**Kick-off: modular snake robot with wheels**

Our robotics group studies how snakes travel. It needs a wheeled robot that moves only by sending a wave along its body. We build one, with no series to follow.

**Motion**
- One full sideways wave must fit along the body, with no more than 40° of phase between neighbouring bends, also while one section is out for repair.
- The wave bends each joint 30° either way and repeats every 4 s. Every joint must reach 40° either way, sideways and up and down.
- It travels at 0.1 m/s or more on our flat vinyl floor, whichever side it has rolled onto.
- It raises its camera, looking level, to 0.2 m above the floor for a few seconds, with a 50 g tracking target on it.
- Joint angles are reported to within 1°.

**Size**
- At most 1.6 m long and 12 kg. Laid straight, it passes a 190 mm round opening.

**Power and safety**
- The bench supply gives 24 V and 360 W through 4 mm plugs. The robot also runs 20 minutes without a lead and charges overnight without being opened.
- One button at the tail stops every drive. A broken wire or loose plug must not defeat it.

**Equipment to carry**
- Our wireless camera (15 x 15 mm, 22 mm deep), two upright infrared rangefinders (screw holes 37 mm apart), a radio-control receiver and a wireless serial link.

**Use**
- Dry, indoors, run by students. A section should be swapped with hand tools in 15 minutes.

**Cost**
- Aim for €30,000 in parts and shop work. Processes and suppliers are open.

The designer's answer:

**What the wave and the raised head ask**

A 30° wave every 4 s peaks at 30 × 2π / 4 = 47°/s. A phase of 40° needs nine bends. I take ten, so nine remain when one module is out.

The raised head sets the torque. If one joint lifts one module by 45°, a level camera stands at about 0.18 m, which is too low. Two modules must rise. Held level, they need 9.81 × (0.96 × 0.135 + 0.96 × 0.27 + 0.16 × 0.36 + 0.05 × 0.40) = 4.6 N m, with masses in kg and levers in m.

**1. Both axes cross in one centre**

Single-axis joints that alternate between yaw and pitch would need 19 spacings. Head and tail take about 0.22 m of the 1.6 m, so each spacing gets 73 mm. A 68 mm battery pack leaves no room there for a joint. I use ten universal joints, 135 mm apart.

Each joint is a ring across the body with two half hoops. The front hoop pitches and the rear hoop yaws. Drives, cells and boards sit inside the ring, and the hoops swing round them.

**2. Wheels all round**

The wheels run free: they roll lengthwise and grip sideways, which turns the wave into travel. Twelve stand round each module, 169 mm over the wheels. Between resting on one wheel and on two, the module's centre drops 1.5 mm. With six wheels it would drop 8.7 mm and bump as it rolls.

**3. Twenty small drives within cost and mass**

An industrial gearmotor with its drive costs over €1,000, so twenty would take most of the budget. At 0.3 kg each they would also bring the robot to 14.6 kg. I use 62 g hobby servos that turn endlessly.

- A servo gives 1.6 N m at 6 V, too little for direct drive.
- A single-start worm on 40 teeth would hold without power, but turns the joint at 400 / 40 = 10°/s.
- Seven starts on 40 teeth give 5.71 to 1 and 70°/s.
- With half the torque lost, 1.6 × 5.71 × 0.5 = 4.6 N m. I rate the joint at 4.5 N m, with a 6.7 N m peak from the servo's 2.4 N m stall.

**4. From servo to hoop**

Servo and worm both lie lengthwise. A 4.76 mm pitch chain on two nine-tooth sprockets joins them. At stall it pulls 2.4 / 0.00696 = 345 N, against 1.8 kN breaking load. Chains of 18 and 20 links suit the two servo positions. The servo's window, with 0.05 mm of play a side, fixes the centres, so there is no tensioner.

The worm is case-hardened steel and the sector phosphor bronze, a pair that can slide under load. At 6.7 N m the tooth force is 6.7 / 0.0231 = 290 N. Needle bearings carry the worm sideways and bronze washers take its thrust.

The drive pin runs through hoop, block and sector into a plastic bush in the frame, so the sector is held on both sides.

**5. A thin ring, light hoops**

Between hoops and girdle the ring gets only 5 mm of radius. It is C45 steel, 130 mm outside and 6 mm wide, because aluminium of that section would bend three times as far. It widens to 22 mm at four pads for 5 x 13 x 4 mm ball bearings.

The hoops are 7075 aluminium, 6 by 10 mm. Dowels in them meet the pads at 46°, before hoop and chain can touch.

**6. Measure the link, not the motor**

Backlash and worm end play add up to (0.12 + 0.25) / 23.1 rad = 0.9°. A magnet on the hoop's idle pin therefore turns over a 10 bit chip, in steps of 0.35°.

**7. Power in every module**

Each module carries two 26650 lithium iron phosphate cells, 6.6 V and 2.3 Ah. At the 6 A fuse limit they last 2.3 / 6 h = 23 min. A 0.77 A charger refills them in about three hours from the 24 V line. One converter makes 6 V from the line, or else draws on the cells. Under load it then gives somewhat less, because it only steps down and their 6.6 V also passes a diode.

The tail button is normally closed and feeds a line that holds all converters and relays on. Pressing it drops them. A broken core or loose plug in that line stops the drives beyond the break.

There are no brakes. With friction alone to hold it, a raised head could then drop 2.1 kg on a student's hand. Each supply board therefore carries a small relay with its coil across the converter's output. While the converter runs, the relay lets a transistor pass 6 V to the servos. When the converter goes off, the relay drops, turns the transistor off and shorts the servos' line, so that a sinking joint brakes its motor through the servo's own driver.

Even without friction, 4.6 N m at the joint would drive only 4.6 / 5.71 × 3 / 2.4 = 1.0 A through the relay's 2 A contacts. With 1.4 V lost in the driver's diodes and 6 / 3 = 2 ohms in the motor, I estimate that the joint would sink at 70 × (1.4 + 1.0 × 2) / 6 = 40°/s, so 45° would take about a second. A stop at the full 70°/s would briefly send more through the contacts, up to (6 - 1.4) / 2 = 2.3 A from each of the module's two servos. Before release, the relay's maker must confirm that surge, or a stronger relay is needed.

If the head is already coming down that fast when the drives stop, its motor puts 6 × 40 / 70 - 1.4 = 2.0 V on the servos' line, which could hold the relay in. The coil's current therefore also passes a small transistor that the button's line holds on.

Red and black 1 mm² wires and a thin bus lead run from module to module; only the bus goes on to the head. They are tied to hoops and frame, with slack for the full range, and part at keyed plugs beside each coupling.

**8. Processes for one robot**

No mould or stamping die pays for itself here.
- **Milled:** frame, hoops, blocks, supports and head mount, each with open access for the cutter.
- **Turned:** ring, pins, wheels, axles, and the worm with a form tool. The ring and the sprockets are then milled, and the sector's gaps are cut one by one in a dividing head.
- **Laser-cut, bent where needed:** guard strips, wheel brackets, battery straps, head box and tail plate.
- **Printed in PA12:** girdle band and head floor. The radios lie on the floor, which lets their signal out below the metal box.
- **Bought:** servos, chains, bearings, bushes, cells, plugs, sensors and fasteners.

**Building a module**

1. Press the bushes into the frame; add encoder boards, servos and the servo sprockets. Each servo goes down through the empty battery bay and then sideways, because its lead cannot pass its own window.
2. Screw the frame into the ring.
3. Add cells, straps, boards and heat plate.
4. Fit block, sector and stop pins to each hoop. Slide the hoops in, then the pins with their bearings and magnets.
5. Screw each worm into mesh; add washers and supports.
6. Fit the worm sprockets, close the chains, grease the drives and tie the leads.
7. Screw on the guard strips, then slide the wheeled girdle over the ring.
8. Couple the modules from head to tail.

**Keeping it running**

- A module comes out with two screws and its plugs at each end.
- Renew the grease on worms, chains and needles every 20 running hours.
- Two people carry it, supported along its length, because the joints cannot hold the body in the air.

**Check against the brief**

- Wave phase: met, 36° with ten modules and 40° with nine.
- Bend: met, 45° either way on all twenty axes.
- Wave every 4 s: 70°/s unloaded against 47°/s; to be tested under load.
- Travel at 0.1 m/s: to be tested. I estimate 0.67 m a wave, or 0.17 m/s.
- Any side down: to be tested. The wheels and both axes allow it, but there is no tilt sensor, so the operator must tell the control which side is down.
- Camera at 0.2 m: the reach is met, 83 + 2 × 135 × sin 45° = 274 mm. The 4.6 N m is just over the rating and under the peak, so heating in a lift of a few seconds is to be tested.
- Angle within 1°: to be tested; the chip's step is 0.35°.
- Length: met, 1.44 m from camera lens to button.
- 190 mm opening: met, 169 mm.
- Mass: met by estimate, 9.85 kg.
- Supply: 24 V and the 4 mm plugs are met. All twenty servos at 3 A would take 20 × 3 × 6 = 360 W before losses, so they cannot all stall at once on the supply alone. Whether 360 W covers the wave with all chargers on isn't shown yet; that draw has to be added up.
- 20 minutes without a lead: to be tested. The cells' charge gives 23 min at 6 A, but their voltage sags toward the end. The joints' speed and torque at that voltage must be worked out. Each start also needs 24 V for a moment.
- Overnight charging: met, about 3 h.
- Stop button: met. After a wire breaks, modules on the tail side keep running until the button is pressed. That a raised head sinks slowly once its drives are off is to be tested under the full 4.6 N m, from rest and on its way down, by the button and by flat cells; until then, no hands go under it.
- Equipment: met, all of it fits in and on the head. The 15 mm camera passes openings of 15.4 and 15.6 mm, with 25 mm free between its back and the board, and the rangefinders' holes are 37 mm apart.
- Section swap in 15 minutes: to be tested.
- Cost: not costed; parts and shop work must be priced against the €30,000 before ordering. Hobby servos, one module design and processes without moulds or dies serve it.

Trade-offs I accept:
- Lifting three modules would need about 8.7 N m, beyond the peak.
- The modules are open to dust.

Still open: each chain pulls on the servo's own overhung bearing, with 345 N at stall. Either the servo's maker states that it bears this, or the sprocket needs an outer bearing.

design.py (build123d, millimetres) builds the pieces and their assembly, and ends with product, the parts list, where each made piece names the folder of its shop programs. Its other words: bodies: what moves as one, the first standing still; joins: how the copies of a body hold; joints: a tree, each at 0 in the pose drawn; couples: gears, screws, belts and cables; rolls: how it runs on the floor; cables: drawn only; order: each copy with the way it comes from, and how far; show: about six seconds of the product at work; along: threaded on before the wire is fixed; yearly: how many are made in a year; spec: the ratings, loads, sizes and flows of such a product; drives: what moves each axis; tools: tool points with their payload. Part 1 of 3:

FILE: design.py
"""Wheeled snake robot: ten equal modules, each a worm-driven universal joint inside a girdle of twelve free wheels."""

import math
from collections import defaultdict

from build123d import *


# A module's own frame: x to the robot's left (pitch axis), y up (yaw axis), z toward the head.

POSE = {1: (-31, -7), 2: (-2, 31), 3: (1, 0), 4: (0, 0), 5: (4, 1), 6: (3, 1), 7: (3, 1), 8: (2, 0), 9: (-1, 0), 10: (0, 0)}
ROLL = 15  # each girdle rests on two wheels
SPACING = 135  # between module centres
TRAVEL = 45  # each way, on every axis
TAIL_AT = (0, 600, 83.09)  # centre of the last module

# ---- Fasteners and sheet
CLEAR = {2: 2.2, 2.5: 2.7, 3: 3.2}  # ISO 273, fine
WIDE = {2.5: 2.9, 3: 3.4}  # ISO 273, medium: across bends and in printed pieces
TAP_DRILL = {2: 1.6, 2.5: 2.05, 3: 2.5}
PITCH = {2: 0.4, 2.5: 0.45, 3: 0.5}
CSK_D = 6.72  # ISO 10642 M3
LEAD_IN, REAMER_ROOM = 0.3, 0.5
SHEET = 1.21
BEND_R = 1.25

# ---- Main ring
RING_R, RING_BORE_R, RING_W, ARC_W = 65, 60, 22, 6
PAD_HALF, PAD_FLAT, PAD_BACK = 13, 64, 59.2
PIVOT_BEARING = (5, 13, 4)  # 695: bore, outside, width
SHOULDER_BORE, KEEPER_AT = 11.5, 8.7  # a pivot bearing lies between a shoulder and two screw heads
LUG_HALF, LUG_FLAT, LUG_RAMP = 10.5, 56.5, 3.5  # carries the worm supports
LUG_SCREW_R, LUG_SCREW_AT, LUG_TAPPED, LUG_DRILLED = 60, 4, 5, 6
RING_FILLET = 4
BAND_SCREWS = (45, 135, 225, 315)

# ---- Links
HOOP_R, HOOP_BORE_R, HOOP_W = 59, 53, 10
HOOP_FLAT, HOOP_INNER_FLAT, HOOP_TAIL = 58.8, 52, 8
TONGUE_T, TONGUE_END, TONGUE_W = 4, 62, 16
PRONG_T, FORK_PLAY, NECK_FILLET = 4, 0.1, 4
COUPLING_R, COUPLING_AT = 57.5, 2.5
LOCK_AT, SET_AT = 55.4, 56.5  # the block's screw and the pins' set screws, along the pivot axis
STOP_AT, STOP_TOP, STOP_PIN, STOP_LEAD = 18, 62.5, (3, 12), 0.5  # a dowel beside each pivot meets the ring's pad at 46 degrees, before hoop and chain can touch
STOP_SEAT_D = 2.98  # a press fit
JOURNAL_D, JOURNAL_END = 5.004, PAD_FLAT - 0.2  # k5, ground
PIVOT_BORE, SHANK_D, COLLAR_D = 6.02, 6, 7.4  # pivot pins
SPIGOT_D, BUSH_PLAY = 3.97, 0.1  # a drive pin's inner end, h9
BUSH_BORE, BUSH_OD, BUSH_L, BUSH_FLANGE, BUSH_T, BUSH_LEAD = 4, 5.5, 4, 9.5, 0.75, 0.5  # and its bush
TIE_HOLE_D, TIE_R, TIE_ANGLES = 3, 56, (38, 62)  # from the driven pivot
MAGNET_D, MAGNET_T = 6, 2.5

# ---- Worm stage, 40 to 7
MODULE, PRESSURE, HELIX, STARTS, TEETH = 1, 20, 30, 7, 40
RATIO = TEETH / STARTS
WORM_R = STARTS * MODULE / math.sin(math.radians(HELIX)) / 2
SECTOR_R = TEETH * MODULE / math.cos(math.radians(HELIX)) / 2
CENTRES = WORM_R + SECTOR_R
LEAD = 2 * math.pi * WORM_R * math.tan(math.radians(HELIX))
FLANK = math.degrees(math.atan(math.tan(math.radians(PRESSURE)) / math.cos(math.radians(HELIX))))  # in the worm's axial section
ADDENDUM, DEDENDUM, BACKLASH = MODULE, 1.25 * MODULE, 0.12
THROAT_R, ROOT_R = WORM_R - ADDENDUM, WORM_R + DEDENDUM  # about the worm's axis
SECTOR_RIM, RIM_CHAMFER = 24.4, 0.8  # clear of the chain
SECTOR_AT, SECTOR_W, SECTOR_WEB, SECTOR_RECESS_R, SECTOR_HALF = 37, 8, 6, 19.5, 67.5
SECTOR_HUB, SECTOR_BACK, SECTOR_BOSS_D, SECTOR_GAPS = 8, 6, 8.6, 15
SECTOR_SCREWS = [(-5, -5.5), (5, -5.5)]
LIGHT_D, LIGHT_R, LIGHT_STEP = 7, 14.5, 38
BLOCK_X, BLOCK_HALF, BLOCK_TOP, BLOCK_LEDGE = (-8, 10), 9, 57.8, 2
BLOCK_SLOT, LEDGE_AT = HOOP_W + 0.06, SECTOR_BACK + 0.05
BLOCK_SCREW_AT, BLOCK_TAPPED, BLOCK_DRILLED = 6.5, 7, 8.5
WORM_HALF, WORM_SHOULDER_D, WORM_STEP, WORM_END, END_PLAY = 6.6, 11, 16.5, 24, 0.25
WORM_BEARING, CUP_WALL, WORM_JOURNAL_D, CUP_SEAT_D = (6, 10, 6), 0.5, 5.996, 9.98  # HK0606 on h6, in R7: 1220 N static, for 640 N at a stall
THRUST_WASHER = (6.1, 12, 1)
SUPPORT_AT, SUPPORT_T, SUPPORT_BOSS_R, SUPPORT_W, SUPPORT_END = 8, 6.2, 6.8, 17, 64.4
CHANNEL_W = SUPPORT_W + 0.1
WORM_REACH = math.hypot(SECTOR_AT, CENTRES)
LUG_ANGLE = math.degrees(math.atan2(CENTRES, SECTOR_AT))
LUGS = (180 + LUG_ANGLE, 90 - LUG_ANGLE)

# ---- Chain stage: 03C chain on two sprockets of nine teeth
CHAIN_PITCH, CHAIN_ROLLER, CHAIN_PIN, CHAIN_PLATES = 25.4 * 3 / 16, 2.48, 1.62, (4.5, 3.9)
CHAIN_WIDTHS = (2.38, 3.6, 4.9, 6.1)  # inside, over the inner plates, over the outer plates, over the pins
SPROCKET_TEETH, SPROCKET_T, SPROCKET_OD, SPROCKET_HUB_D, SEAT_R = 9, 2.1, 15.6, 8.2, 1.3
SPROCKET_BORE, SPROCKET_SEAT_D, SPROCKET_WEB = 5.02, 5, 1.5
SPROCKET_R = CHAIN_PITCH / 2 / math.sin(math.pi / SPROCKET_TEETH)
CHAIN_LINKS = {"pitch": 18, "yaw": 20}
CHAIN_CENTRES = {axis: (links - SPROCKET_TEETH) / 2 * CHAIN_PITCH for axis, links in CHAIN_LINKS.items()}
CHAIN_AT = 18  # from the ring's middle plane
CHAIN_ANGLE = {"pitch": 70, "yaw": 93}  # from the line of the worm's centres
CROSS_PIN, CROSS_PIN_AT = (2, 8), 21.5

# ---- Servo: standard case, ears on 48 x 10, 24 tooth spline
SERVO_L, SERVO_W, SERVO_UP, SERVO_DOWN, SERVO_AXIS = 40, 20, 10, 27, 10
SERVO_EARS, SERVO_EAR_W, SERVO_EAR_T, SERVO_HOLES, SERVO_HOLE_D = 54, 18.5, 2.5, (48, 10), 4
SERVO_COLLAR, SERVO_LEAD_AT = (12, 1), -23
SERVO_GROOVES, SERVO_GROOVE = range(-20, -9, 2), (0.8, 0.4)  # the cooling ribs of the middle case, between its two seams
SERVO_CASE_SCREWS, SERVO_CASE_HEAD = (34.5, 14.5), (3.6, 0.6)
SPLINE_D, SPLINE_ROOT, SPLINE_TEETH, SPLINE_TOP, SPLINE_DEPTH, SPLINE_PLAY = 5.8, 5.3, 24, 14.5, 3, 0.025

# ---- Inner frame and battery
FRAME_T, FRAME_FILLET, WINDOW_PLAY = 8, 2.1, 0.05  # the window's walls fix each chain's centres and take its pull
SERVO_WAY = (24, 5, 40)  # aside, back and up: a servo's lead passes the frame only in the battery's bay
ENCODER_SEAT, ENCODER_SCREW_AT, ENCODER_TAPPED = 47.4, 10, (4.4, 5.2)
BUSH_AT, BUSH_DEPTHS = SECTOR_AT - SECTOR_W / 2 - BUSH_PLAY - BUSH_T, (6, 12)  # the frame's left and top edges carry the bushes
FRAME_LEFT, FRAME_TOP, CORNER_TIE = -BUSH_AT, BUSH_AT, 6  # a cable tie passes through this corner
LEAD_TIE_AT, LEAD_TIE_SPAN = (-16, 26.5), 6.4  # and one through two holes beside it
FRAME_EDGE = [(FRAME_LEFT, -20), (-28.5, -25), (-28.5, -39), (-22, -46), (-19, -41.5), (-13, -41.5), (-13, -ENCODER_SEAT), (22, -ENCODER_SEAT), (41, -30), (ENCODER_SEAT, -30),
              (ENCODER_SEAT, 22), (53, 28.3), (21, 28.3), (17.5, FRAME_TOP), (FRAME_LEFT, FRAME_TOP)]
FRAME_ARMS, ARM_W, ARM_R, ARM_TAPPED, ARM_DRILLED = (26, 154, 244, 326), 6, 59.96, 6.2, 7.6
BATTERY_AT, CELL_D, CELL_L, CELL_PITCH, PACK_WAIST = (7, -6), 26.8, 68, 26.2, 22  # two 26650 cells with tabs, insulators and sleeve; the protection circuit lies in the waist
STRAP_W, STRAP_FOOT, STRAP_SCREWS, STRAP_EAR_W = 16, 37.7, [(4.5, 33.5), (-1, -33.5)], 11
FOAM, FOAM_SQUEEZE = (STRAP_W, 48, 1), 0.3  # holds and insulates the ends of the cells
STRAP_LEG, STRAP_TOP = (CELL_PITCH + CELL_D) / 2 + 0.4, CELL_L / 2 + FOAM[2] - FOAM_SQUEEZE
BOARD_POSTS = [(0, 14), (0, -14), (-21, 0)]  # from the battery's middle
STANDOFF_D, STANDOFF_L, SPACER_L = 4.2, 4, 3

# ---- Boards: left, right, bottom, top, corner chamfer
BOARD_T = 1.6
CONTROLLER_EDGE = (-34, 20, -18, 24, 5)
CHARGER_EDGE = (-25, 10, -18, 20, 7)
SUPPLY_EDGE = (-36, 22, -33, 22, 12)
ENCODER_EDGE = (-6, 6, -13, 22, 1)
BOARD_AT = STRAP_TOP + STANDOFF_L
# Sockets on the boards; those of the controller and the supply face the frame
CONTROLLER_PLUGS = {"bus in": (-30.4, -7.6), "bus out": (-30.4, 2.1), "supply": (-30.4, 12.3), "yaw": (16.4, -9), "pitch": (16.4, -2), "radio": (16.4, 5), "serial": (16.4, 12.5)}
SUPPLY_PLUGS = {"in": (-18, -25), "out": (-24, -25), "battery": (-30.5, -16), "pitch": (-19.5, 16), "yaw": (17.5, -15), "controller": (-32.5, -3), "charger": (-32.5, 6.6)}
CHARGER_PLUG, ENCODER_PLUG = (-14, 16), (0, 18)
WIRE_HOLE_D, WIRE_HOLES = 1.75, {end: [Vector(SUPPLY_PLUGS[end]) + (0, y) for y in (-2.7, 2.7)] for end in ("in", "out")}  # 24 V and ground are soldered
CONVERTER, CONVERTER_AT, THERMAL_PAD = (4, 6, 0.8), (10.5, 4.8), (5, 7, 2.5)  # the supply board's warm chip
BRAKE_RELAY, BRAKE_RELAY_AT = (6, 10, 5.7), (-12, -4)  # on the same face, inside the hoop's sweep
HEAT_PLATE_T, HEAT_PLATE_R = 1.52, 1
HEAT_PLATE = [(-3.5, 10), (4.5, 10), (4.5, -9.5), (19, -9.5), (19, 1), (14.5, 3), (14.5, 10), (7, 17.5), (-3.5, 17.5)]  # round coil and capacitors, inside the hoop's sweep

# ---- Harness
WIRE_D, CELL_WIRE_D, SERVO_LEAD_D, LEAD_D, BUS_D, LANE = 2.2, 1.6, 1.3, 1, 1.2, 2.3  # leads and bus are flat
TIE_W, TIE_T, TIE_HEAD = 2.5, 1, (4.7, 3.6, 5)
POWER_PLUG, POWER_PINS, BUS_PLUG, PLUGS_AT = (10.2, 5.2, 20), 5, (9.5, 3.6, 13), 15.5  # mated pairs beside each coupling, so far from its axis

# ---- Guard strips
STRIP_W, STRIP_T, STRIP_R, STRIP_AZIMUTH = 20, 1.52, 66, 45
STRIP_KINK, KINK_R = 17, 5
STRIP_TIP, STRIP_GAP, STRIP_BACK = 5, 0.15, 3.3  # the mitred ends lie under the band
STRIP_SCREWS = [(8, -3.5), (11, 1)]  # along, across
STRIP_HOLE_D, STRIP_HOLE_ANGLE = 3.5, 35

# ---- Girdle
WHEELS = 12
BAND_BORE_R, BAND_R, BAND_FLAT, BAND_W = 68.4, 71.1, 70.7, 29
BAND_BOSS, BAND_PLAY, BAND_SEAT = (9, 10), 0.15, 68.7
BRACKET_L, BRACKET_W, EAR_R, EAR_FOOT, RIVET_AT = 26, 14.4, 4, 3.5, 9.3
WHEEL_AT, WHEEL_D, WHEEL_W, WHEEL_BORE = 78.5, 12, 11, 2.6
WHEEL_HUB = (4, 11.7)  # takes the side thrust close to the axle, and keeps the rim off the bracket
AXLE_D, AXLE_END_D, AXLE_HEAD, AXLE_PEENED = 2.5, 1.8, (4.6, 0.8), (3, 0.6)
CUT_PLAY = 0.2  # of a rivet in a laser-cut or printed hole
RIVET_D, RIVET_L, RIVET_HEAD, RIVET_BORE = 2.5, 5, (4.5, 0.8), (1.75, 2)

# ---- Head, from the first module's centre
HEAD_W, HEAD_H, HEAD_BACK, HEAD_FRONT = 66, 48, 71, 116
HEAD_IN_W = HEAD_W - 2 * SHEET
BOX_GAP, BOX_RELIEF, BOX_CORNER_R = 0.2, 1.3, 3
FLANGE_W, FLANGE_TOP, BOX_SCREW_AT = 12, 19.5, (25, 14)  # the flanges behind the box
MOUNT_T, MOUNT_BAR, MOUNT_POST, MOUNT_SIDE, MOUNT_H = 6, 14, 10, 8, 45
MOUNT_AT, HEAD_BOARD_AT = HEAD_BACK + SHEET + MOUNT_T / 2, (7, 2.5)
HOOD_W, HOOD_FLAT, HOOD_DEPTH, HOOD_ANGLE = 32, 24, 10, 45
CAMERA_W, CAMERA_L, CAMERA_PROUD, CAMERA_LUG_AT, CAMERA_LUG_T = 15, 22, 3, 10.5, 1.5
FACE_WINDOW, HOOD_WINDOW = CAMERA_W + 0.6, CAMERA_W + 0.4
RANGER_AT, RANGER_HOLES, RANGER_EAR_T, RANGER_WIRE_D = 24.5, 37, 1.5, 5
NUT_STRIP, NUT_STRIP_R = (11, 43, 3.04), 2  # takes a rangefinder's two screws where no spanner has room
LEAD_BUSH = (3.5, RANGER_WIRE_D, 4.8, (6.5, 0.8))  # bore, outside, length, flange
FLOOR_PLAY, FLOOR_CORNER_R, FLOOR_TAPPED = 0.3, 2, (4.5, 5.4)  # the radios lie on a plastic floor, outside the metal's shade
RECEIVER, RECEIVER_AT = (18, 7, 26), (-7, 100)
RADIO, RADIO_AT = (13, 3, 18), (11, 100)

# ---- Tail, from the last module's centre
TAIL_D, TAIL_T, TAIL_PLATE_AT = 70, 1.9, 88
LUG_BASE, LUG_CORNER_R, TAIL_TONGUE_W, TAIL_SCREW_AT = (26, 10, 5.8), 3, HOOP_W - 0.2, 9
SOCKET_AT, BUTTON_AT = (20, 14), (-19, -14)
SOCKET_HEAD, SOCKET_NECK, SOCKET_L, SOCKET_TUBE, SOCKET_TAB = (11, 2.5), 8, 14, 5.6, (4.8, 0.8, 8)  # for 4 mm plugs; head and neck are nylon
SOCKET_NUT, SOCKET_PANEL = (10, 2.5), 2
BUTTON_BARREL, BUTTON_TRAVEL = 12, 1.5

UP, DOWN = (Align.CENTER, Align.CENTER, Align.MIN), (Align.CENTER, Align.CENTER, Align.MAX)
FROM_CENTRE = (Align.MIN, Align.CENTER)


def polar(r, angle):
    return r * math.cos(math.radians(angle)), r * math.sin(math.radians(angle))


def radial(angle, r, along=0, z=0):
    """A plane that faces outward from the body's axis, with its x round the ring and its y toward the head."""
    out, around = Vector(*polar(1, angle)), Vector(*polar(1, angle + 90))
    return Plane(out * r + around * along + Vector(0, 0, z), around, out)


def inside_corners(builder):
    face = builder.face()
    return [v for v in builder.vertices() if sum(face.is_inside(Vector(v) + Vector(*polar(0.2, 15 * k + 4))) for k in range(24)) > 13]


def section(*points):
    """The half section of a round piece, as (radius, z)."""
    with BuildSketch(Plane.XZ) as half:
        with BuildLine():
            Polyline(*points, close=True)
        make_face()
    return half.sketch


def folded(plane, inner, outer):
    """The section of bent sheet between two chains of corners; the sheet bends round the first where a corner says True."""
    with BuildSketch(plane) as sheet:
        with BuildLine():
            Polyline(*[p[:2] for p in inner], *outer[::-1], close=True)
        make_face()
        for (*a, tight), b in zip(inner[1:-1], outer[1:-1]):
            for spot, small in ((a, tight), (b, not tight)):
                fillet(sheet.vertices().sort_by_distance((*spot, 0))[0], BEND_R + (0 if small else SHEET))
    return sheet.sketch


def blind_hole(d, tapped, drilled):
    """A tapped blind hole down from z = 0: thread, tap drill and the drill's point."""
    core = TAP_DRILL[d] / 2
    with BuildPart(mode=Mode.PRIVATE) as hole:
        revolve(section((0, 0), (d / 2, 0), (d / 2, -tapped), (core, -tapped), (core, -drilled), (0, -drilled - 0.6 * core)))
    return hole.part


def twisted(face, width, twist):
    """A face swept along z over a width, centred on z = 0, while it turns right-handed."""
    start = face.rotate(Axis.Z, -twist / 2).translate((0, 0, -width / 2))
    return Solid.extrude_linear_with_rotation(start, (0, 0, -width / 2), (0, 0, width), twist)


# ================================================================ ring and frame

def ring_rim():
    with BuildSketch() as rim:
        Circle(RING_R)
        Rectangle(2 * PAD_FLAT, 2 * PAD_FLAT, mode=Mode.INTERSECT)
    return rim.sketch


def ring_bore():
    with BuildSketch() as bore:
        Circle(RING_BORE_R)
        Rectangle(2 * PAD_BACK, 2 * PAD_BACK, mode=Mode.INTERSECT)
        for angle in LUGS:
            with Locations(Rot(0, 0, angle)):
                far = LUG_FLAT + 2 * LUG_RAMP
                Polygon((LUG_FLAT, -LUG_HALF), (far, -LUG_HALF - 3 * LUG_RAMP), (far, LUG_HALF + 3 * LUG_RAMP), (LUG_FLAT, LUG_HALF), align=None, mode=Mode.SUBTRACT)
        fillet([v for v in bore.vertices() if Vector(v).length > RING_BORE_R - 0.01 and abs(v.Y) > 1], RING_FILLET)
    return bore.sketch


def strip_screws(side):
    """Where a strip's screws stand on its pad: round the ring, and along the body."""
    return [(side * (v := Vector(s, w).rotate(Axis.Z, STRIP_AZIMUTH)).Y, v.X) for s, w in STRIP_SCREWS]


PADS = {0: -1, 90: 1, 180: -1, 270: 1}  # the way in which the strips leave each pad
RING_WIDE = sorted([(a, PAD_HALF) for a in PADS] + [(a, LUG_HALF) for a in LUGS])


def make_main_ring():
    rim, bore, tapped = ring_rim(), ring_bore(), blind_hole(3, LUG_TAPPED, LUG_DRILLED)
    with BuildPart() as ring:
        extrude(rim, ARC_W / 2, both=True)
        with BuildSketch():
            for angle, half in RING_WIDE:
                with Locations(Rot(0, 0, angle)):
                    Rectangle(RING_R + 1, 2 * half, align=FROM_CENTRE)
            add(rim, mode=Mode.INTERSECT)
        extrude(amount=RING_W / 2, both=True)
        extrude(bore, RING_W, both=True, mode=Mode.SUBTRACT)
        for angle in LUGS:  # channels that locate the worm supports
            for side in (1, -1):
                with Locations(Rot(0, 0, angle) * Pos(LUG_SCREW_R, 0, side * SUPPORT_AT) * Rot(0, 90 - 90 * side, 0)):
                    Box(20, CHANNEL_W, SUPPORT_T, align=UP, mode=Mode.SUBTRACT)
                    with Locations((0, LUG_SCREW_AT), (0, -LUG_SCREW_AT)):
                        add(tapped, mode=Mode.SUBTRACT)
        for angle, way in PADS.items():
            with Locations(radial(angle, PAD_FLAT)):
                CounterSinkHole(PIVOT_BEARING[1] / 2, PIVOT_BEARING[1] / 2 + LEAD_IN, PIVOT_BEARING[2], 90)
                Hole(SHOULDER_BORE / 2, 7)
                with Locations((KEEPER_AT, 0), (-KEEPER_AT, 0)):
                    Hole(3 / 2, 7)
                with Locations(*[(t, way * z) for side in (1, -1) for t, z in strip_screws(side)]):
                    Hole(2.5 / 2, 7)
        with Locations(*[radial(a, RING_R) for a in BAND_SCREWS]):
            Hole(3 / 2, 10)
        with Locations(*[radial(a, RING_R) for a in FRAME_ARMS]):
            Hole(CLEAR[2.5] / 2, 7)
    return ring.part


# The yaw drive is the pitch drive turned over about a diagonal, so that it faces the other end.
DRIVE = {"pitch": Location(), "yaw": Plane((0, 0, 0), (0, -1, 0), (0, 0, -1)).location}
PIVOT = Plane((0, 0, 0), (0, 0, 1), (-1, 0, 0)).location  # z out along the driven pivot, x toward the link's crown
WORM = Plane((-SECTOR_AT, -CENTRES, 0), (0, 1, 0), (0, 0, -1)).location  # z toward the sprocket, x toward the sector
SERVO_TURN, BAY_SIDE = {"pitch": 180, "yaw": -90}, {"pitch": -1, "yaw": 1}
SERVO = {axis: WORM * Pos(*polar(CHAIN_CENTRES[axis], CHAIN_ANGLE[axis]), FRAME_T / 2) * Rot(0, 0, SERVO_TURN[axis]) for axis in DRIVE}
SERVO_MID = SERVO_AXIS - SERVO_L / 2
SERVO_SCREWS = [(SERVO_MID + i * SERVO_HOLES[0] / 2, j * SERVO_HOLES[1] / 2) for i in (1, -1) for j in (1, -1)]
STRAP = [Pos(*BATTERY_AT), Pos(*BATTERY_AT) * Rot(180, 0, 0)]


def spot(place, x=0, y=0):
    return tuple((place * Pos(x, y)).position)[:2]


FRAME_HOLES = [spot(DRIVE[a] * SERVO[a], *p) for a in DRIVE for p in SERVO_SCREWS] + [spot(s, *p) for s in STRAP for p in STRAP_SCREWS]
ENCODER_SCREWS = [radial(a, ENCODER_SEAT, t) for a in (0, 270) for t in (ENCODER_SCREW_AT, -ENCODER_SCREW_AT)]


TIE_HOLE = Plane((FRAME_LEFT + CORNER_TIE + TIE_T / math.sqrt(2), FRAME_TOP, 0), z_dir=(1, 1, 0))
LEAD_TIE_HOLES = [(LEAD_TIE_AT[0] + side * LEAD_TIE_SPAN / 2, LEAD_TIE_AT[1]) for side in (1, -1)]
BUSH_SEATS = [radial(a, BUSH_AT) for a in (180, 90)]


def frame_window():
    """One stepped opening for servo, battery and servo side by side."""
    (px, py), (yx, yy) = (spot(DRIVE[a] * SERVO[a], SERVO_MID) for a in DRIVE)
    w, h = SERVO_W / 2 + WINDOW_PLAY, SERVO_L / 2 + WINDOW_PLAY
    return [(px - w, py - h), (yx - w, py - h), (yx - w, yy - h), (yx + w, yy - h), (yx + w, yy + h), (px + w, yy + h), (px + w, py + h), (px - w, py + h)]


def frame_outline():
    with BuildSketch() as frame:
        Polygon(*FRAME_EDGE, align=None)
        for angle in FRAME_ARMS:
            with Locations(Rot(0, 0, angle)):
                Rectangle(RING_R, ARM_W, align=FROM_CENTRE)
        Circle(ARM_R, mode=Mode.INTERSECT)
        Polygon(*frame_window(), align=None, mode=Mode.SUBTRACT)
        fillet(inside_corners(frame), FRAME_FILLET)
    return frame.sketch


def make_inner_frame():
    outline, tapped = frame_outline(), blind_hole(2.5, ARM_TAPPED, ARM_DRILLED)
    short = blind_hole(2, *ENCODER_TAPPED)
    with BuildPart() as frame:
        extrude(outline, FRAME_T / 2, both=True)
        with Locations(*FRAME_HOLES):
            Cylinder(3 / 2, FRAME_T, mode=Mode.SUBTRACT)
        with Locations(*[radial(a, ARM_R) for a in FRAME_ARMS]):
            add(tapped, mode=Mode.SUBTRACT)
        with Locations(*ENCODER_SCREWS[:2]):
            Hole(2 / 2, 7)
        with Locations(*ENCODER_SCREWS[2:]):
            add(short, mode=Mode.SUBTRACT)
        for seat, depth in zip(BUSH_SEATS, BUSH_DEPTHS):
            with Locations(seat):
                CounterSinkHole(BUSH_OD / 2, BUSH_OD / 2 + LEAD_IN, depth, 90)
        with Locations(TIE_HOLE):
            Cylinder(TIE_HOLE_D / 2, 4 * CORNER_TIE, mode=Mode.SUBTRACT)
        with Locations(*LEAD_TIE_HOLES):
            Hole(TIE_HOLE_D / 2)
    return frame.part


def make_battery_strap():
    top, leg, foot = STRAP_TOP, STRAP_LEG, FRAME_T / 2
    inner = [(-STRAP_FOOT, foot, True), (-leg, foot, False), (-leg, top, True), (leg, top, True), (leg, foot, False), (STRAP_FOOT, foot, True)]
    outer = [(-STRAP_FOOT, foot + SHEET), (-leg - SHEET, foot + SHEET), (-leg - SHEET, top + SHEET), (leg + SHEET, top + SHEET), (leg + SHEET, foot + SHEET), (STRAP_FOOT, foot + SHEET)]
    hat = folded(Plane.YZ, inner, outer)
    with BuildPart() as strap:
        extrude(hat, STRAP_W / 2, both=True)
        with BuildSketch(Plane.XY.offset(top)):
            SlotCenterPoint((BOARD_POSTS[2][0] / 2, 0), BOARD_POSTS[2], STRAP_EAR_W)
        extrude(amount=SHEET)
        with Locations(*[(*p, top + SHEET) for p in BOARD_POSTS]):
            Hole(STANDOFF_D / 2, 2 * SHEET)
        with Locations(*[(*p, foot + SHEET) for p in STRAP_SCREWS]):
            Hole(WIDE[3] / 2, 2 * SHEET)
    return strap.part


# ================================================================ links: the hoop lies in XZ and turns about z

FORK_W, FORK_GAP, FORK_LEAD_IN = TONGUE_T + 2 * PRONG_T, TONGUE_T + FORK_PLAY, 0.5
FORK_TIP, FORK_ROOT, FORK_SCREW_AT = SPACING - HOOP_BORE_R, SPACING - TONGUE_END - FORK_PLAY, SPACING - COUPLING_R
SET_SCREWS = [Plane((-HOOP_TAIL, 0, side * SET_AT), z_dir=(-1, 0, 0)) for side in (1, -1)]


def hoop_outline(fork, slotted=True):
    with BuildSketch() as hoop:
        Circle(HOOP_R)
        Rectangle(2 * HOOP_R, 2 * HOOP_FLAT, align=FROM_CENTRE, mode=Mode.INTERSECT)
        Rectangle(HOOP_TAIL, 2 * HOOP_FLAT, align=(Align.MAX, Align.CENTER))
        with BuildSketch(mode=Mode.SUBTRACT):
            Circle(HOOP_BORE_R)
            Rectangle(3 * HOOP_R, 2 * HOOP_INNER_FLAT, mode=Mode.INTERSECT)
        with Locations((HOOP_BORE_R + 1, 0)):
            Rectangle((FORK_TIP if fork else TONGUE_END) - HOOP_BORE_R - 1, FORK_W if fork else TONGUE_W, align=FROM_CENTRE)
        fillet([v for v in inside_corners(hoop) if v.X > HOOP_BORE_R], NECK_FILLET if fork else NECK_FILLET - 0.5)
        if fork and slotted:
            SlotCenterPoint((FORK_TIP, 0), (FORK_ROOT, 0), FORK_GAP, mode=Mode.SUBTRACT)
            chamfer([v for v in hoop.vertices() if v.X > FORK_TIP - 0.01 and abs(v.Y) < TONGUE_T], FORK_LEAD_IN)
    return hoop.sketch


def along_hoop(angle):
    """A frame whose z points out through the hoop, so many degrees from its driven pivot."""
    return Rot(0, angle, 0)


STOPS = [Plane((STOP_AT, 0, side * HOOP_R), z_dir=(0, 0, side)) for side in (1, -1)]


def link_blank(fork):
    outline = Plane.XZ * hoop_outline(fork)
    with BuildPart() as link:
        extrude(outline, HOOP_W / 2, both=True)
        for side in (1, -1):
            with Locations(Plane((0, 0, side * HOOP_FLAT), z_dir=(0, 0, side))):
                CounterSinkHole(PIVOT_BORE / 2, PIVOT_BORE / 2 + LEAD_IN, 10, 90)
        with Locations(*SET_SCREWS):
            Hole(2.5 / 2, HOOP_TAIL)
        with Locations(*STOPS):
            Hole(STOP_SEAT_D / 2, STOP_PIN[1])
        with Locations(Plane((BLOCK_SCREW_AT, 0, LOCK_AT), z_dir=(0, 1, 0))):
            Cylinder(2.5 / 2, HOOP_W, mode=Mode.SUBTRACT)
        with Locations(*[along_hoop(a) * Pos(0, 0, TIE_R) * Rot(90, 0, 0) for a in TIE_ANGLES]):
            Cylinder(TIE_HOLE_D / 2, HOOP_W, mode=Mode.SUBTRACT)
    return link.part


def make_tongue_link():
    blank = link_blank(fork=False)
    with BuildPart() as link:
        add(blank)
        for side in (1, -1):
            with Locations(Plane((COUPLING_R, side * TONGUE_T / 2, 0), (1, 0, 0), (0, side, 0))):
                Box(20, HOOP_W + FORK_PLAY, HOOP_W, align=UP, mode=Mode.SUBTRACT)  # the neighbour's prongs lie here
            with Locations(Plane((COUPLING_R, 0, side * COUPLING_AT), z_dir=(0, 1, 0))):
                Cylinder(CLEAR[2.5] / 2, HOOP_W, mode=Mode.SUBTRACT)
    return link.part


def make_fork_link():
    blank = link_blank(fork=True)
    with BuildPart() as link:
        add(blank)
        for side in (1, -1):  # one screw from above, one from below
            with Locations(Plane((FORK_SCREW_AT, -side * COUPLING_AT, 0), z_dir=(0, 0, side))):
                Cylinder(2.5 / 2, FORK_W, mode=Mode.SUBTRACT)
                Cylinder(CLEAR[2.5] / 2, FORK_W, align=UP, mode=Mode.SUBTRACT)
    return link.part


SECTOR_FACE = SECTOR_AT + SECTOR_W / 2
SHANK_END, SPIGOT_END, MAGNET_SEAT = SECTOR_FACE - SECTOR_W + 0.2, BUSH_AT + BUSH_T - BUSH_L, HOOP_INNER_FLAT + MAGNET_T


def pivot_pin(shank_end, spigot_end=None):
    shank, journal, spigot, seat = SHANK_D / 2, JOURNAL_D / 2, SPIGOT_D / 2, PAD_FLAT - PIVOT_BEARING[2]
    inner = [(0, spigot_end), (spigot - LEAD_IN, spigot_end), (spigot, spigot_end + LEAD_IN), (spigot, shank_end)] if spigot_end else [(0, shank_end)]
    half = section(*inner, (shank - LEAD_IN, shank_end), (shank, shank_end + LEAD_IN), (shank, HOOP_FLAT), (COLLAR_D / 2, HOOP_FLAT), (COLLAR_D / 2, seat),
                   (journal, seat), (journal, JOURNAL_END - LEAD_IN), (journal - LEAD_IN, JOURNAL_END), (0, JOURNAL_END))
    with BuildPart() as pin:
        revolve(half)
    return pin.part


def make_drive_pin():
    """Through link, block and sector into the frame's bush, so that the sector has a bearing on each side."""
    return pivot_pin(SHANK_END, SPIGOT_END)


def make_idle_pin():
    """The magnet is glued to its end; the pin is turned to the encoder's zero and then locked."""
    return pivot_pin(MAGNET_SEAT)


def make_drive_block():
    tapped = blind_hole(3, BLOCK_TAPPED, BLOCK_DRILLED)
    length, middle = BLOCK_X[1] - BLOCK_X[0], sum(BLOCK_X) / 2
    with BuildPart() as block:
        with Locations((middle, 0, SECTOR_FACE)):
            Box(length, 2 * BLOCK_HALF, BLOCK_TOP - SECTOR_FACE, align=UP)
        with Locations((middle, BLOCK_HALF, SECTOR_FACE)):
            Box(length, BLOCK_HALF - LEDGE_AT, BLOCK_LEDGE, align=(Align.CENTER, Align.MAX, Align.MAX))  # keys the sector
        with Locations((middle, 0, HOOP_INNER_FLAT)):
            Box(length, BLOCK_SLOT, HOOP_W, align=UP, mode=Mode.SUBTRACT)  # straddles the hoop
            with Locations((-middle, 0)):
                CounterSinkHole(PIVOT_BORE / 2, PIVOT_BORE / 2 + LEAD_IN, 14, 90)
        with Locations(*[Plane((*p, SECTOR_FACE), z_dir=(0, 0, -1)) for p in SECTOR_SCREWS]):
            add(tapped, mode=Mode.SUBTRACT)
        with Locations(Plane((BLOCK_SCREW_AT, -BLOCK_HALF, LOCK_AT), z_dir=(0, -1, 0))):
            Hole(CLEAR[2.5] / 2, BLOCK_HALF)
    return block.part


# ================================================================ worm and chain stages

def thread_half(r, play=0):
    """Half a thread's thickness along the worm, at this radius."""
    return LEAD / STARTS / 4 + play / 2 - (r - WORM_R) * math.tan(math.radians(FLANK))


def root_at(z):
    return CENTRES - math.sqrt(ROOT_R**2 - z * z)


def sector_flank(r, z, side):
    """How far round the sector a thread sweeps while the two turn together, at radius r and z from the middle plane."""
    reach = math.acos(min(1, root_at(z) / r))

    def swept(turn):
        across = CENTRES - r * math.cos(turn)
        along = LEAD * math.atan2(z, across) / math.tau + side * thread_half(min(math.hypot(across, z), WORM_R + ADDENDUM), BACKLASH)
        return side * (turn - (r * math.sin(turn) - along) / SECTOR_R)

    return side * math.degrees(max(swept(reach * k / 40) for k in range(-40, 41)))


def tooth_gap():
    """The room that a thread sweeps out of the rim, on -y: the flanks touch the worm along lines."""
    with BuildPart() as gap:
        for z in [k * (SECTOR_W / 2 + 0.5) / 4 for k in range(-4, 5)]:
            radii = [root_at(z) + (SECTOR_RIM + 0.1 - root_at(z)) * (k / 6) ** 1.5 for k in range(7)]
            left, right = ([polar(r, 270 + sector_flank(r, z, side)) for r in radii] for side in (-1, 1))
            with BuildSketch(Plane.XY.offset(z)):
                with BuildLine():
                    Line(left[0], right[0])
                    Line(left[-1], right[-1])
                    for flank in (left, right):
                        add(Edge.make_spline([Vector(p) for p in flank], parameters=list(range(7))))
                make_face()
        loft()
    return gap.part


GAP_TURNS = [360 * (k - SECTOR_GAPS // 2) / TEETH for k in range(SECTOR_GAPS)]


def sector_outline():
    far = SECTOR_R + 4
    reach = [polar(far, 270 + k * SECTOR_HALF / 3) for k in range(-3, 4)]
    with BuildSketch() as sector:
        Polygon((0, 0), *reach, align=None)
        with Locations((0, SECTOR_BACK)):
            Rectangle(2 * SECTOR_HUB, 2 * SECTOR_BACK, align=(Align.CENTER, Align.MAX))
        fillet(inside_corners(sector), 3.5)
        fillet(sector.vertices().group_by(Axis.Y)[-1], 2)
    return sector.sketch


LIGHT_HOLES = [polar(LIGHT_R, 270 + k * LIGHT_STEP) for k in (-1, 0, 1)]


def make_worm_sector():
    """Cut from a throated wheel, whose rim wraps round the worm."""
    outline, gap = sector_outline(), tooth_gap()
    with BuildPart() as sector:
        Cylinder(SECTOR_RIM, SECTOR_W)
        chamfer(sector.edges().filter_by(GeomType.CIRCLE), RIM_CHAMFER)
        Torus(CENTRES, THROAT_R, mode=Mode.SUBTRACT)
        extrude(outline, SECTOR_W, both=True, mode=Mode.INTERSECT)
        with Locations(*[Rot(0, 0, turn) for turn in GAP_TURNS]):
            add(gap, mode=Mode.SUBTRACT)
        with BuildSketch(Plane.XY.offset(SECTOR_W / 2 - SECTOR_WEB)):
            Circle(SECTOR_RECESS_R)
            Circle(SECTOR_BOSS_D / 2, mode=Mode.SUBTRACT)
        extrude(amount=-SECTOR_W, mode=Mode.SUBTRACT)
        with Locations((0, 0, SECTOR_W / 2)):
            CounterSinkHole(PIVOT_BORE / 2, PIVOT_BORE / 2 + LEAD_IN, SECTOR_W, 90)
        with Locations(*SECTOR_SCREWS):
            Hole(CLEAR[3] / 2)
        with Locations(*LIGHT_HOLES):
            Hole(LIGHT_D / 2)
    return sector.part


def worm_section():
    """The worm across its axis: seven threads with straight axial flanks, a crest on x."""
    half = lambda r: thread_half(r) * 360 / LEAD
    radii = (WORM_R - DEDENDUM, WORM_R, WORM_R + ADDENDUM)
    with BuildSketch() as worm:
        with BuildLine():
            for k in range(STARTS):
                crest, after = 360 * k / STARTS, 360 * (k + 1) / STARTS
                rise, fall = [polar(r, crest - half(r)) for r in radii], [polar(r, crest + half(r)) for r in radii[::-1]]
                ThreePointArc(*rise)
                ThreePointArc(rise[2], polar(radii[2], crest), fall[0])
                ThreePointArc(*fall)
                ThreePointArc(fall[2], polar(radii[0], (crest + after) / 2), polar(radii[0], after - half(radii[0])))
        make_face()
    return worm.sketch.face()


WORM_SHOULDER, WORM_SHORT = SUPPORT_AT - THRUST_WASHER[2] - END_PLAY / 2, SUPPORT_AT + SUPPORT_T


def make_worm():
    threads = twisted(worm_section(), 2 * WORM_HALF, 2 * WORM_HALF * 360 / LEAD)
    r, seat, shoulder = WORM_JOURNAL_D / 2, SPROCKET_SEAT_D / 2, WORM_SHOULDER_D / 2
    shaft = section((0, -WORM_SHORT), (r - LEAD_IN, -WORM_SHORT), (r, LEAD_IN - WORM_SHORT), (r, -WORM_SHOULDER), (shoulder, -WORM_SHOULDER), (shoulder, WORM_SHOULDER), (r, WORM_SHOULDER),
                    (r, WORM_STEP - r + seat), (seat, WORM_STEP), (seat, WORM_END - LEAD_IN), (seat - LEAD_IN, WORM_END), (0, WORM_END))
    with BuildPart() as worm:
        revolve(shaft)
        add(threads)
        with Locations(Plane((0, 0, CROSS_PIN_AT), z_dir=(1, 0, 0))):
            Cylinder(CROSS_PIN[0] / 2, 3 * r, mode=Mode.SUBTRACT)
    return worm.part


SUPPORT_SCREWS = [(LUG_SCREW_R - WORM_REACH, side * LUG_SCREW_AT) for side in (1, -1)]


def support_outline():
    foot, end, w = LUG_FLAT - WORM_REACH, SUPPORT_END - WORM_REACH, SUPPORT_W / 2
    touch = math.degrees(math.atan2(w, foot) + math.acos(SUPPORT_BOSS_R / math.hypot(w, foot)))
    with BuildSketch() as support:
        with BuildLine():
            Polyline(polar(SUPPORT_BOSS_R, -touch), (foot, -w), (end, -w), (end, w), (foot, w), polar(SUPPORT_BOSS_R, touch))
            ThreePointArc(polar(SUPPORT_BOSS_R, touch), (-SUPPORT_BOSS_R, 0), polar(SUPPORT_BOSS_R, -touch))
        make_face()
        fillet(support.vertices().group_by(Axis.X)[-1], 1)
    return support.sketch


def make_worm_support():
    outline = support_outline()
    with BuildPart() as support:
        extrude(outline, SUPPORT_T)
        with Locations((0, 0, SUPPORT_T)):
            CounterSinkHole(CUP_SEAT_D / 2, WORM_BEARING[1] / 2 + LEAD_IN, SUPPORT_T, 90)
        with Locations(*[(*p, SUPPORT_T) for p in SUPPORT_SCREWS]):
            CounterSinkHole(CLEAR[3] / 2, CSK_D / 2, SUPPORT_T, 90)
    return support.part


def sprocket_outline():
    """Teeth for 03C chain, a bush's seat on x."""
    half = 60
    seat = Vector(SPROCKET_R, 0) + Vector(*polar(SEAT_R, 180 - half))
    flank = Vector(*polar(1, 90 - half))
    tip = seat + flank * (math.sqrt(seat.dot(flank) ** 2 + SPROCKET_OD**2 / 4 - seat.length**2) - seat.dot(flank))
    with BuildSketch() as sprocket:
        with BuildLine():
            for k in range(SPROCKET_TEETH):
                at = lambda p, side=1, n=k: Vector(p.X, side * p.Y).rotate(Axis.Z, 360 * n / SPROCKET_TEETH)
                Line(at(tip, -1), at(seat, -1))
                ThreePointArc(at(seat, -1), at(Vector(SPROCKET_R - SEAT_R, 0)), at(seat))
                Line(at(seat), at(tip))
                ThreePointArc(at(tip), at(Vector(SPROCKET_OD / 2, 0), 1, k + 0.5), at(tip, -1, k + 1))
        make_face()
    return sprocket.sketch


def make_worm_sprocket():
    teeth = sprocket_outline()
    with BuildPart() as sprocket:
        extrude(teeth, SPROCKET_T / 2, both=True)
        Cylinder(SPROCKET_HUB_D / 2, WORM_END - CHAIN_AT, align=UP)
        with Locations(Plane((0, 0, -SPROCKET_T / 2), z_dir=(0, 0, -1))):
            CounterSinkHole(SPROCKET_BORE / 2, SPROCKET_SEAT_D / 2 + LEAD_IN, 10, 90)
        with Locations(Plane((0, 0, CROSS_PIN_AT - CHAIN_AT), z_dir=(1, 0, 0))):
            Cylinder(CROSS_PIN[0] / 2, 2 * SPROCKET_HUB_D, mode=Mode.SUBTRACT)
    return sprocket.part


def spline(play=0):
    return [polar((SPLINE_ROOT if k % 2 else SPLINE_D) / 2 + play, 180 * k / SPLINE_TEETH) for k in range(2 * SPLINE_TEETH)]


SPLINE_SEAT = FRAME_T / 2 + SPLINE_TOP - CHAIN_AT


def make_servo_sprocket():
    teeth = sprocket_outline()
    with BuildPart() as sprocket:
        extrude(teeth, SPROCKET_T / 2, both=True)
        with Locations((0, 0, SPLINE_SEAT + SPROCKET_WEB)):
            Cylinder(SPROCKET_HUB_D / 2, SPLINE_DEPTH + SPROCKET_WEB, align=DOWN)
        with BuildSketch(Plane.XY.offset(SPLINE_SEAT)):
            Polygon(*spline(SPLINE_PLAY), align=None)  # mates with the servo's 24 tooth spline
        extrude(amount=-SPLINE_DEPTH, mode=Mode.SUBTRACT)
        Hole(CLEAR[3] / 2)
    return sprocket.part


# ================================================================ guard strips and girdle

STRIP_CORNER = (STRIP_R - PAD_FLAT * math.cos(math.radians(STRIP_KINK))) / math.sin(math.radians(STRIP_KINK))


def strip_end():
    """A strip's mitred end, as (along, across): one edge meets its neighbour, the other clears the keeper screws."""
    w, gap, back = STRIP_W / 2, STRIP_GAP * math.sqrt(2), STRIP_BACK * math.sqrt(2)
    return [(gap + w, -w), (STRIP_TIP, gap - STRIP_TIP), (STRIP_TIP, STRIP_TIP - back), (back + w, w)]


def make_guard_strip():
    """A band on a great circle: the poles on z, the apex on x."""
    with BuildPart() as strip:
        with BuildSketch(Plane.XZ) as bow:
            with BuildLine():
                for t in (0, STRIP_T):
                    corner, start = STRIP_CORNER + t * math.tan(math.radians(STRIP_KINK / 2)), polar(STRIP_R + t, 90 - STRIP_KINK)
                    for side in (1, -1):
                        FilletPolyline((0, side * (PAD_FLAT + t)), (corner, side * (PAD_FLAT + t)), (start[0], side * start[1]), radius=KINK_R + t)
                    ThreePointArc(start, (STRIP_R + t, 0), (start[0], -start[1]))
                for side in (1, -1):
                    Line((0, side * PAD_FLAT), (0, side * (PAD_FLAT + STRIP_T)))
            make_face()
        extrude(amount=STRIP_W / 2, both=True)
        with BuildSketch():
            Polygon(*strip_end(), (-1, STRIP_W / 2), (-1, -STRIP_W / 2), align=None)
        extrude(amount=STRIP_R + 5, both=True, mode=Mode.SUBTRACT)
        with Locations(*STRIP_SCREWS):
            Cylinder(CLEAR[2.5] / 2, 3 * STRIP_R, mode=Mode.SUBTRACT)
        with Locations(*[Rot(0, a, 0) * Pos(0, 0, STRIP_R) for a in (STRIP_HOLE_ANGLE, 180 - STRIP_HOLE_ANGLE)]):
            Cylinder(STRIP_HOLE_D / 2, 6, mode=Mode.SUBTRACT)
    return strip.part


STATIONS = [radial(360 * k / WHEELS, BAND_FLAT) for k in range(WHEELS)]

def make_girdle_band():
    with BuildPart() as band:
        with BuildSketch():
            Circle(BAND_R)
            RegularPolygon(BAND_FLAT, WHEELS, major_radius=False, rotation=180 / WHEELS, mode=Mode.INTERSECT)
            Circle(BAND_BORE_R, mode=Mode.SUBTRACT)
        extrude(amount=BAND_W / 2, both=True)
        with Locations(*[radial(a, RING_R + BAND_PLAY) for a in BAND_SCREWS]):
            Box(*BAND_BOSS, BAND_SEAT - RING_R, align=UP)
            with Locations((0, 0, BAND_R + 1 - RING_R - BAND_PLAY)):
                CounterBoreHole(WIDE[3] / 2, 6.4 / 2, BAND_R + 1 - BAND_SEAT, 8)
        with Locations(*STATIONS):
            with Locations((0, RIVET_AT), (0, -RIVET_AT)):
                Hole((RIVET_D + CUT_PLAY) / 2, 4)
    return band.part


AXLE_UP = WHEEL_AT - BAND_FLAT
AXLE_HOLES = {1: AXLE_D + CUT_PLAY, -1: AXLE_END_D + CUT_PLAY}


def ear_outline():
    """A bracket's ear, as (along the body, up)."""
    lean = Vector(BRACKET_L / 2, EAR_FOOT - AXLE_UP)
    touch = Vector(0, AXLE_UP) + Vector(*polar(EAR_R, math.degrees(math.atan2(lean.Y, lean.X) + math.acos(EAR_R / lean.length))))
    return [(BRACKET_L / 2, 0), (BRACKET_L / 2, EAR_FOOT), (touch.X, touch.Y), (0, AXLE_UP + EAR_R)]


def make_wheel_bracket():
    w, top = BRACKET_W / 2, AXLE_UP + EAR_R + 1
    channel = folded(Plane.XZ, [(SHEET - w, top, True), (SHEET - w, SHEET, True), (w - SHEET, SHEET, True), (w - SHEET, top, True)], [(-w, top), (-w, 0), (w, 0), (w, top)])
    right = ear_outline()
    left = [(-y, z) for y, z in right]
    with BuildPart() as bracket:
        extrude(channel, BRACKET_L / 2, both=True)
        with BuildSketch(Plane.YZ):
            with BuildLine():
                Polyline(*left[2::-1], *right[:3])
                ThreePointArc(right[2], right[3], left[2])
            make_face()
        extrude(amount=BRACKET_W, both=True, mode=Mode.INTERSECT)
        for side, d in AXLE_HOLES.items():
            with Locations(Plane((side * w, 0, AXLE_UP), z_dir=(side, 0, 0))):
                Hole(d / 2, 2 * SHEET)
        with Locations((0, RIVET_AT, SHEET), (0, -RIVET_AT, SHEET)):
            Hole((RIVET_D + CUT_PLAY) / 2, 2 * SHEET)
    return bracket.part


def make_wheel():
    with BuildPart() as wheel:
        Cylinder(WHEEL_D / 2, WHEEL_W)
        chamfer(wheel.edges().filter_by(GeomType.CIRCLE), LEAD_IN)
        Cylinder(WHEEL_HUB[0] / 2, WHEEL_HUB[1])
        Hole(WHEEL_BORE / 2)
    return wheel.part


def make_wheel_axle(peened=True):
    """A shouldered rivet: the shoulder keeps the ears apart, so that the wheel stays free."""
    w, (d, t) = BRACKET_W / 2, AXLE_PEENED
    with BuildPart() as axle:
        with Locations((0, 0, w)):
            Cylinder(AXLE_HEAD[0] / 2, AXLE_HEAD[1], align=UP)
            Cylinder(AXLE_D / 2, BRACKET_W - SHEET, align=DOWN)
            Cylinder(AXLE_END_D / 2, BRACKET_W + (0 if peened else t * (d / AXLE_END_D) ** 2), align=DOWN)
        if peened:
            with Locations((0, 0, -w)):
                Cylinder(d / 2, t, align=DOWN)
    return axle.part


# ================================================================ head and tail

HEAD_POSTS = [(HEAD_BOARD_AT[0] + x, HEAD_BOARD_AT[1] - y) for x, y in BOARD_POSTS]  # the board is turned over, its sockets forward
BOX_SCREWS = [Plane((i * BOX_SCREW_AT[0], j * BOX_SCREW_AT[1], HEAD_BACK), z_dir=(0, 0, -1)) for i in (1, -1) for j in (1, -1)]
RANGERS, RANGER_EARS = [(RANGER_AT, 0), (-RANGER_AT, 0)], [(0, RANGER_HOLES / 2), (0, -RANGER_HOLES / 2)]
RANGER_SCREWS = [(x, y) for x, _ in RANGERS for _, y in RANGER_EARS]
CAMERA_SCREWS = [(CAMERA_LUG_AT, 0), (-CAMERA_LUG_AT, 0)]
HOOD_FRONT = HEAD_FRONT + HOOD_DEPTH + SHEET
FLOOR_T = (HEAD_H - MOUNT_H) / 2
FLOOR_SCREWS = [Plane((side * BOX_SCREW_AT[0], -MOUNT_H / 2, MOUNT_AT), z_dir=(0, -1, 0)) for side in (1, -1)]


def mount_outline():
    with BuildSketch() as plate:
        Rectangle(2 * BOX_SCREW_AT[0], MOUNT_BAR)
        with Locations((HEAD_BOARD_AT[0], 0)):
            Rectangle(MOUNT_POST, MOUNT_H)
        with Locations((BOX_SCREW_AT[0], 0), (-BOX_SCREW_AT[0], 0)):
            Rectangle(MOUNT_SIDE, MOUNT_H)
        fillet(inside_corners(plate), 3.5)
    return plate.sketch


def make_head_mount():
    outline, tapped = Plane.XY.offset(MOUNT_AT) * mount_outline(), blind_hole(2.5, *FLOOR_TAPPED)
    with BuildPart() as mount:
        extrude(outline, MOUNT_T / 2, both=True)
        with Locations((0, 0, HOOP_BORE_R)):
            Box(HOOP_W, FORK_W, MOUNT_AT - HOOP_BORE_R, align=UP)
            Box(HOOP_W, FORK_GAP, TONGUE_END + FORK_PLAY - HOOP_BORE_R, align=UP, mode=Mode.SUBTRACT)
        for side in (1, -1):
            with Locations(Plane((side * COUPLING_AT, 0, COUPLING_R), z_dir=(0, side, 0))):
                Cylinder(2.5 / 2, FORK_W, mode=Mode.SUBTRACT)
                Cylinder(CLEAR[2.5] / 2, FORK_W, align=UP, mode=Mode.SUBTRACT)
        with Locations(*[(*p, MOUNT_AT) for p in HEAD_POSTS]):
            Cylinder(3 / 2, MOUNT_T, mode=Mode.SUBTRACT)
        with Locations(*BOX_SCREWS):
            Hole(2.5 / 2, SHEET + MOUNT_T)
        with Locations(*FLOOR_SCREWS):
            add(tapped, mode=Mode.SUBTRACT)
    return mount.part


def make_head_floor():
    with BuildPart() as floor:
        with BuildSketch(Plane.XZ.offset(MOUNT_H / 2)):
            with Locations((0, (HEAD_BACK + HEAD_FRONT) / 2)):
                RectangleRounded(HEAD_IN_W - 2 * FLOOR_PLAY, HEAD_FRONT - HEAD_BACK - 2 * (SHEET + FLOOR_PLAY), FLOOR_CORNER_R)
        extrude(amount=FLOOR_T)
        with Locations(*FLOOR_SCREWS):
            Cylinder(WIDE[2.5] / 2, FLOOR_T, align=UP, mode=Mode.SUBTRACT)
    return floor.part


BOX_BEND = SHEET + BEND_R  # from the outside to where a bend ends
BOX_CORNER = BOX_BEND + BOX_RELIEF / 2  # and to where the walls of an open corner begin
SIDE_END = HEAD_FRONT - SHEET - BOX_GAP


def make_head_box():
    """Roof, sides and face of one sheet, open below; a knock on the face bears on the sides' edges."""
    w, h = HEAD_W / 2, HEAD_H / 2
    channel = folded(Plane.XY.offset(HEAD_BACK), [(SHEET - w, -h, True), (SHEET - w, h - SHEET, True), (w - SHEET, h - SHEET, True), (w - SHEET, -h, True)], [(-w, -h), (-w, h), (w, h), (w, -h)])
    face = folded(Plane.YZ, [(h - SHEET, HEAD_BACK, True), (h - SHEET, HEAD_FRONT - SHEET, True), (-h, HEAD_FRONT - SHEET, True)], [(h, HEAD_BACK), (h, HEAD_FRONT), (-h, HEAD_FRONT)])
    flanges = [folded(Plane.XZ.offset(h), [(s * (w - SHEET), SIDE_END, True), (s * (w - SHEET), HEAD_BACK + SHEET, True), (s * (w - FLANGE_W), HEAD_BACK + SHEET, True)],
                      [(s * w, SIDE_END), (s * w, HEAD_BACK), (s * (w - FLANGE_W), HEAD_BACK)]) for s in (1, -1)]
    with BuildPart() as box:
        extrude(channel, SIDE_END - HEAD_BACK, dir=(0, 0, 1))
        with Locations((0, h, SIDE_END)):
            Box(HEAD_W, 2 * BOX_CORNER, 2 * (SIDE_END - HEAD_FRONT + BOX_CORNER), mode=Mode.SUBTRACT)
        with Locations((0, FLANGE_TOP + BOX_RELIEF, HEAD_BACK)):
            Box(HEAD_W, HEAD_H, 2 * BOX_CORNER, align=(Align.CENTER, Align.MAX, Align.CENTER), mode=Mode.SUBTRACT)
        extrude(face, w - BOX_CORNER, both=True)
        for flange in flanges:
            extrude(flange, h + FLANGE_TOP, dir=(0, 1, 0))
        with BuildSketch(Plane.XY.offset(HEAD_FRONT)) as front:
            with Locations((0, -h)):
                Rectangle(HEAD_W, HEAD_H - BOX_CORNER, align=(Align.CENTER, Align.MIN))
            fillet(front.vertices().group_by(Axis.Y)[0], BOX_CORNER_R)
        extrude(amount=-SHEET)
        with Locations((0, 0, HEAD_FRONT)):
            Box(FACE_WINDOW, FACE_WINDOW, 4 * SHEET, mode=Mode.SUBTRACT)
            with Locations(*CAMERA_SCREWS):
                Hole(CLEAR[2] / 2, 2 * SHEET)
            with Locations(*RANGER_SCREWS):
                Hole(CLEAR[3] / 2, 2 * SHEET)
            with Locations(*RANGERS):
                Hole(RANGER_WIRE_D / 2, 2 * SHEET)
        with Locations(*BOX_SCREWS):
            Hole(WIDE[2.5] / 2, 2 * SHEET)
    return box.part


def make_nut_strip():
    with BuildPart() as strip:
        with BuildSketch():
            RectangleRounded(*NUT_STRIP[:2], NUT_STRIP_R)
        extrude(amount=NUT_STRIP[2])
        Hole(RANGER_WIRE_D / 2)
        with Locations(*RANGER_EARS):
            Hole(3 / 2)
    return strip.part


HOOD_SLOPE = (HOOD_DEPTH + SHEET * (1 - math.cos(math.radians(HOOD_ANGLE))) - 0.2) / math.sin(math.radians(HOOD_ANGLE))


def make_camera_hood():
    corner = Vector(HOOD_FLAT / 2, HOOD_FRONT)
    end = corner + Vector(*polar(HOOD_SLOPE, -HOOD_ANGLE))
    under = [corner - Vector(SHEET * math.tan(math.radians(HOOD_ANGLE / 2)), SHEET), end + Vector(*polar(SHEET, -90 - HOOD_ANGLE))]
    both = lambda a, b: [(-b.X, b.Y), (-a.X, a.Y), (a.X, a.Y), (b.X, b.Y)]
    roof = folded(Plane.YZ, [(*p, True) for p in both(*under)], both(corner, end))
    with BuildPart() as hood:
        extrude(roof, HOOD_W / 2, both=True)
        with Locations((0, 0, HOOD_FRONT)):
            Box(HOOD_WINDOW, HOOD_WINDOW, 4 * SHEET, mode=Mode.SUBTRACT)
            with Locations(*CAMERA_SCREWS):
                Hole(CLEAR[2] / 2, 2 * SHEET)
    return hood.part


TAIL_SCREWS = [(TAIL_SCREW_AT, 0), (-TAIL_SCREW_AT, 0)]
SOCKETS = [(SOCKET_AT[0], side * SOCKET_AT[1]) for side in (1, -1)]
TAIL_TONGUE = TAIL_PLATE_AT - SPACING + TONGUE_END


def make_tail_lug():
    with BuildPart() as lug:
        with BuildSketch():
            RectangleRounded(*LUG_BASE[:2], LUG_CORNER_R)
        extrude(amount=LUG_BASE[2])
        Box(TAIL_TONGUE_W, TONGUE_T, TAIL_TONGUE, align=UP)
        with Locations(*TAIL_SCREWS):
            Hole(3 / 2)
        with Locations(*[Plane((side * COUPLING_AT, 0, TAIL_PLATE_AT - FORK_SCREW_AT), z_dir=(0, 1, 0)) for side in (1, -1)]):
            Hole(CLEAR[2.5] / 2, TONGUE_T)
    return lug.part


def make_tail_plate():
    with BuildPart() as plate:
        Cylinder(TAIL_D / 2, TAIL_T, align=DOWN)
        with Locations(*TAIL_SCREWS):
            Hole(CLEAR[3] / 2)
        with Locations(*SOCKETS):
            Hole(SOCKET_NECK / 2 + 0.1)
        with Locations(BUTTON_AT):
            Hole(BUTTON_BARREL / 2 + 0.1)
    return plate.part


# ================================================================ circuit boards

def board_outline(edge):
    left, right, bottom, top, c = edge
    return [(left + c, bottom), (right - c, bottom), (right, bottom + c), (right, top - c), (right - c, top), (left + c, top), (left, top - c), (left, bottom + c)]


ENCODER_POSTS = [(0, ENCODER_SCREW_AT), (0, -ENCODER_SCREW_AT)]


def bare_board(edge, posts, screw, wires=()):
    with BuildPart() as board:
        with BuildSketch():
            Polygon(*board_outline(edge), align=None)
            with Locations(*posts):
                Circle(CLEAR[screw] / 2, mode=Mode.SUBTRACT)
            for wire in wires:
                with Locations(wire):
                    Circle(WIRE_HOLE_D / 2, mode=Mode.SUBTRACT)
        extrude(amount=BOARD_T)
    return board.part


def make_controller_board():
    return bare_board(CONTROLLER_EDGE, BOARD_POSTS, 3)


def make_charger_board():
    return bare_board(CHARGER_EDGE, BOARD_POSTS, 3)


def make_supply_board():
    return bare_board(SUPPLY_EDGE, BOARD_POSTS, 3, WIRE_HOLES["in"] + WIRE_HOLES["out"])


def heat_plate_outline():
    with BuildSketch() as plate:
        Polygon(*HEAT_PLATE, align=None)
        fillet(plate.vertices(), HEAT_PLATE_R)
        with Locations(BOARD_POSTS[0]):
            Circle(WIDE[3] / 2, mode=Mode.SUBTRACT)
    return plate.sketch


def make_heat_plate():
    """Takes heat off the converter's back, to the air and through its screw to the strap."""
    outline = heat_plate_outline()
    with BuildPart() as plate:
        extrude(outline, HEAT_PLATE_T)
    return plate.part
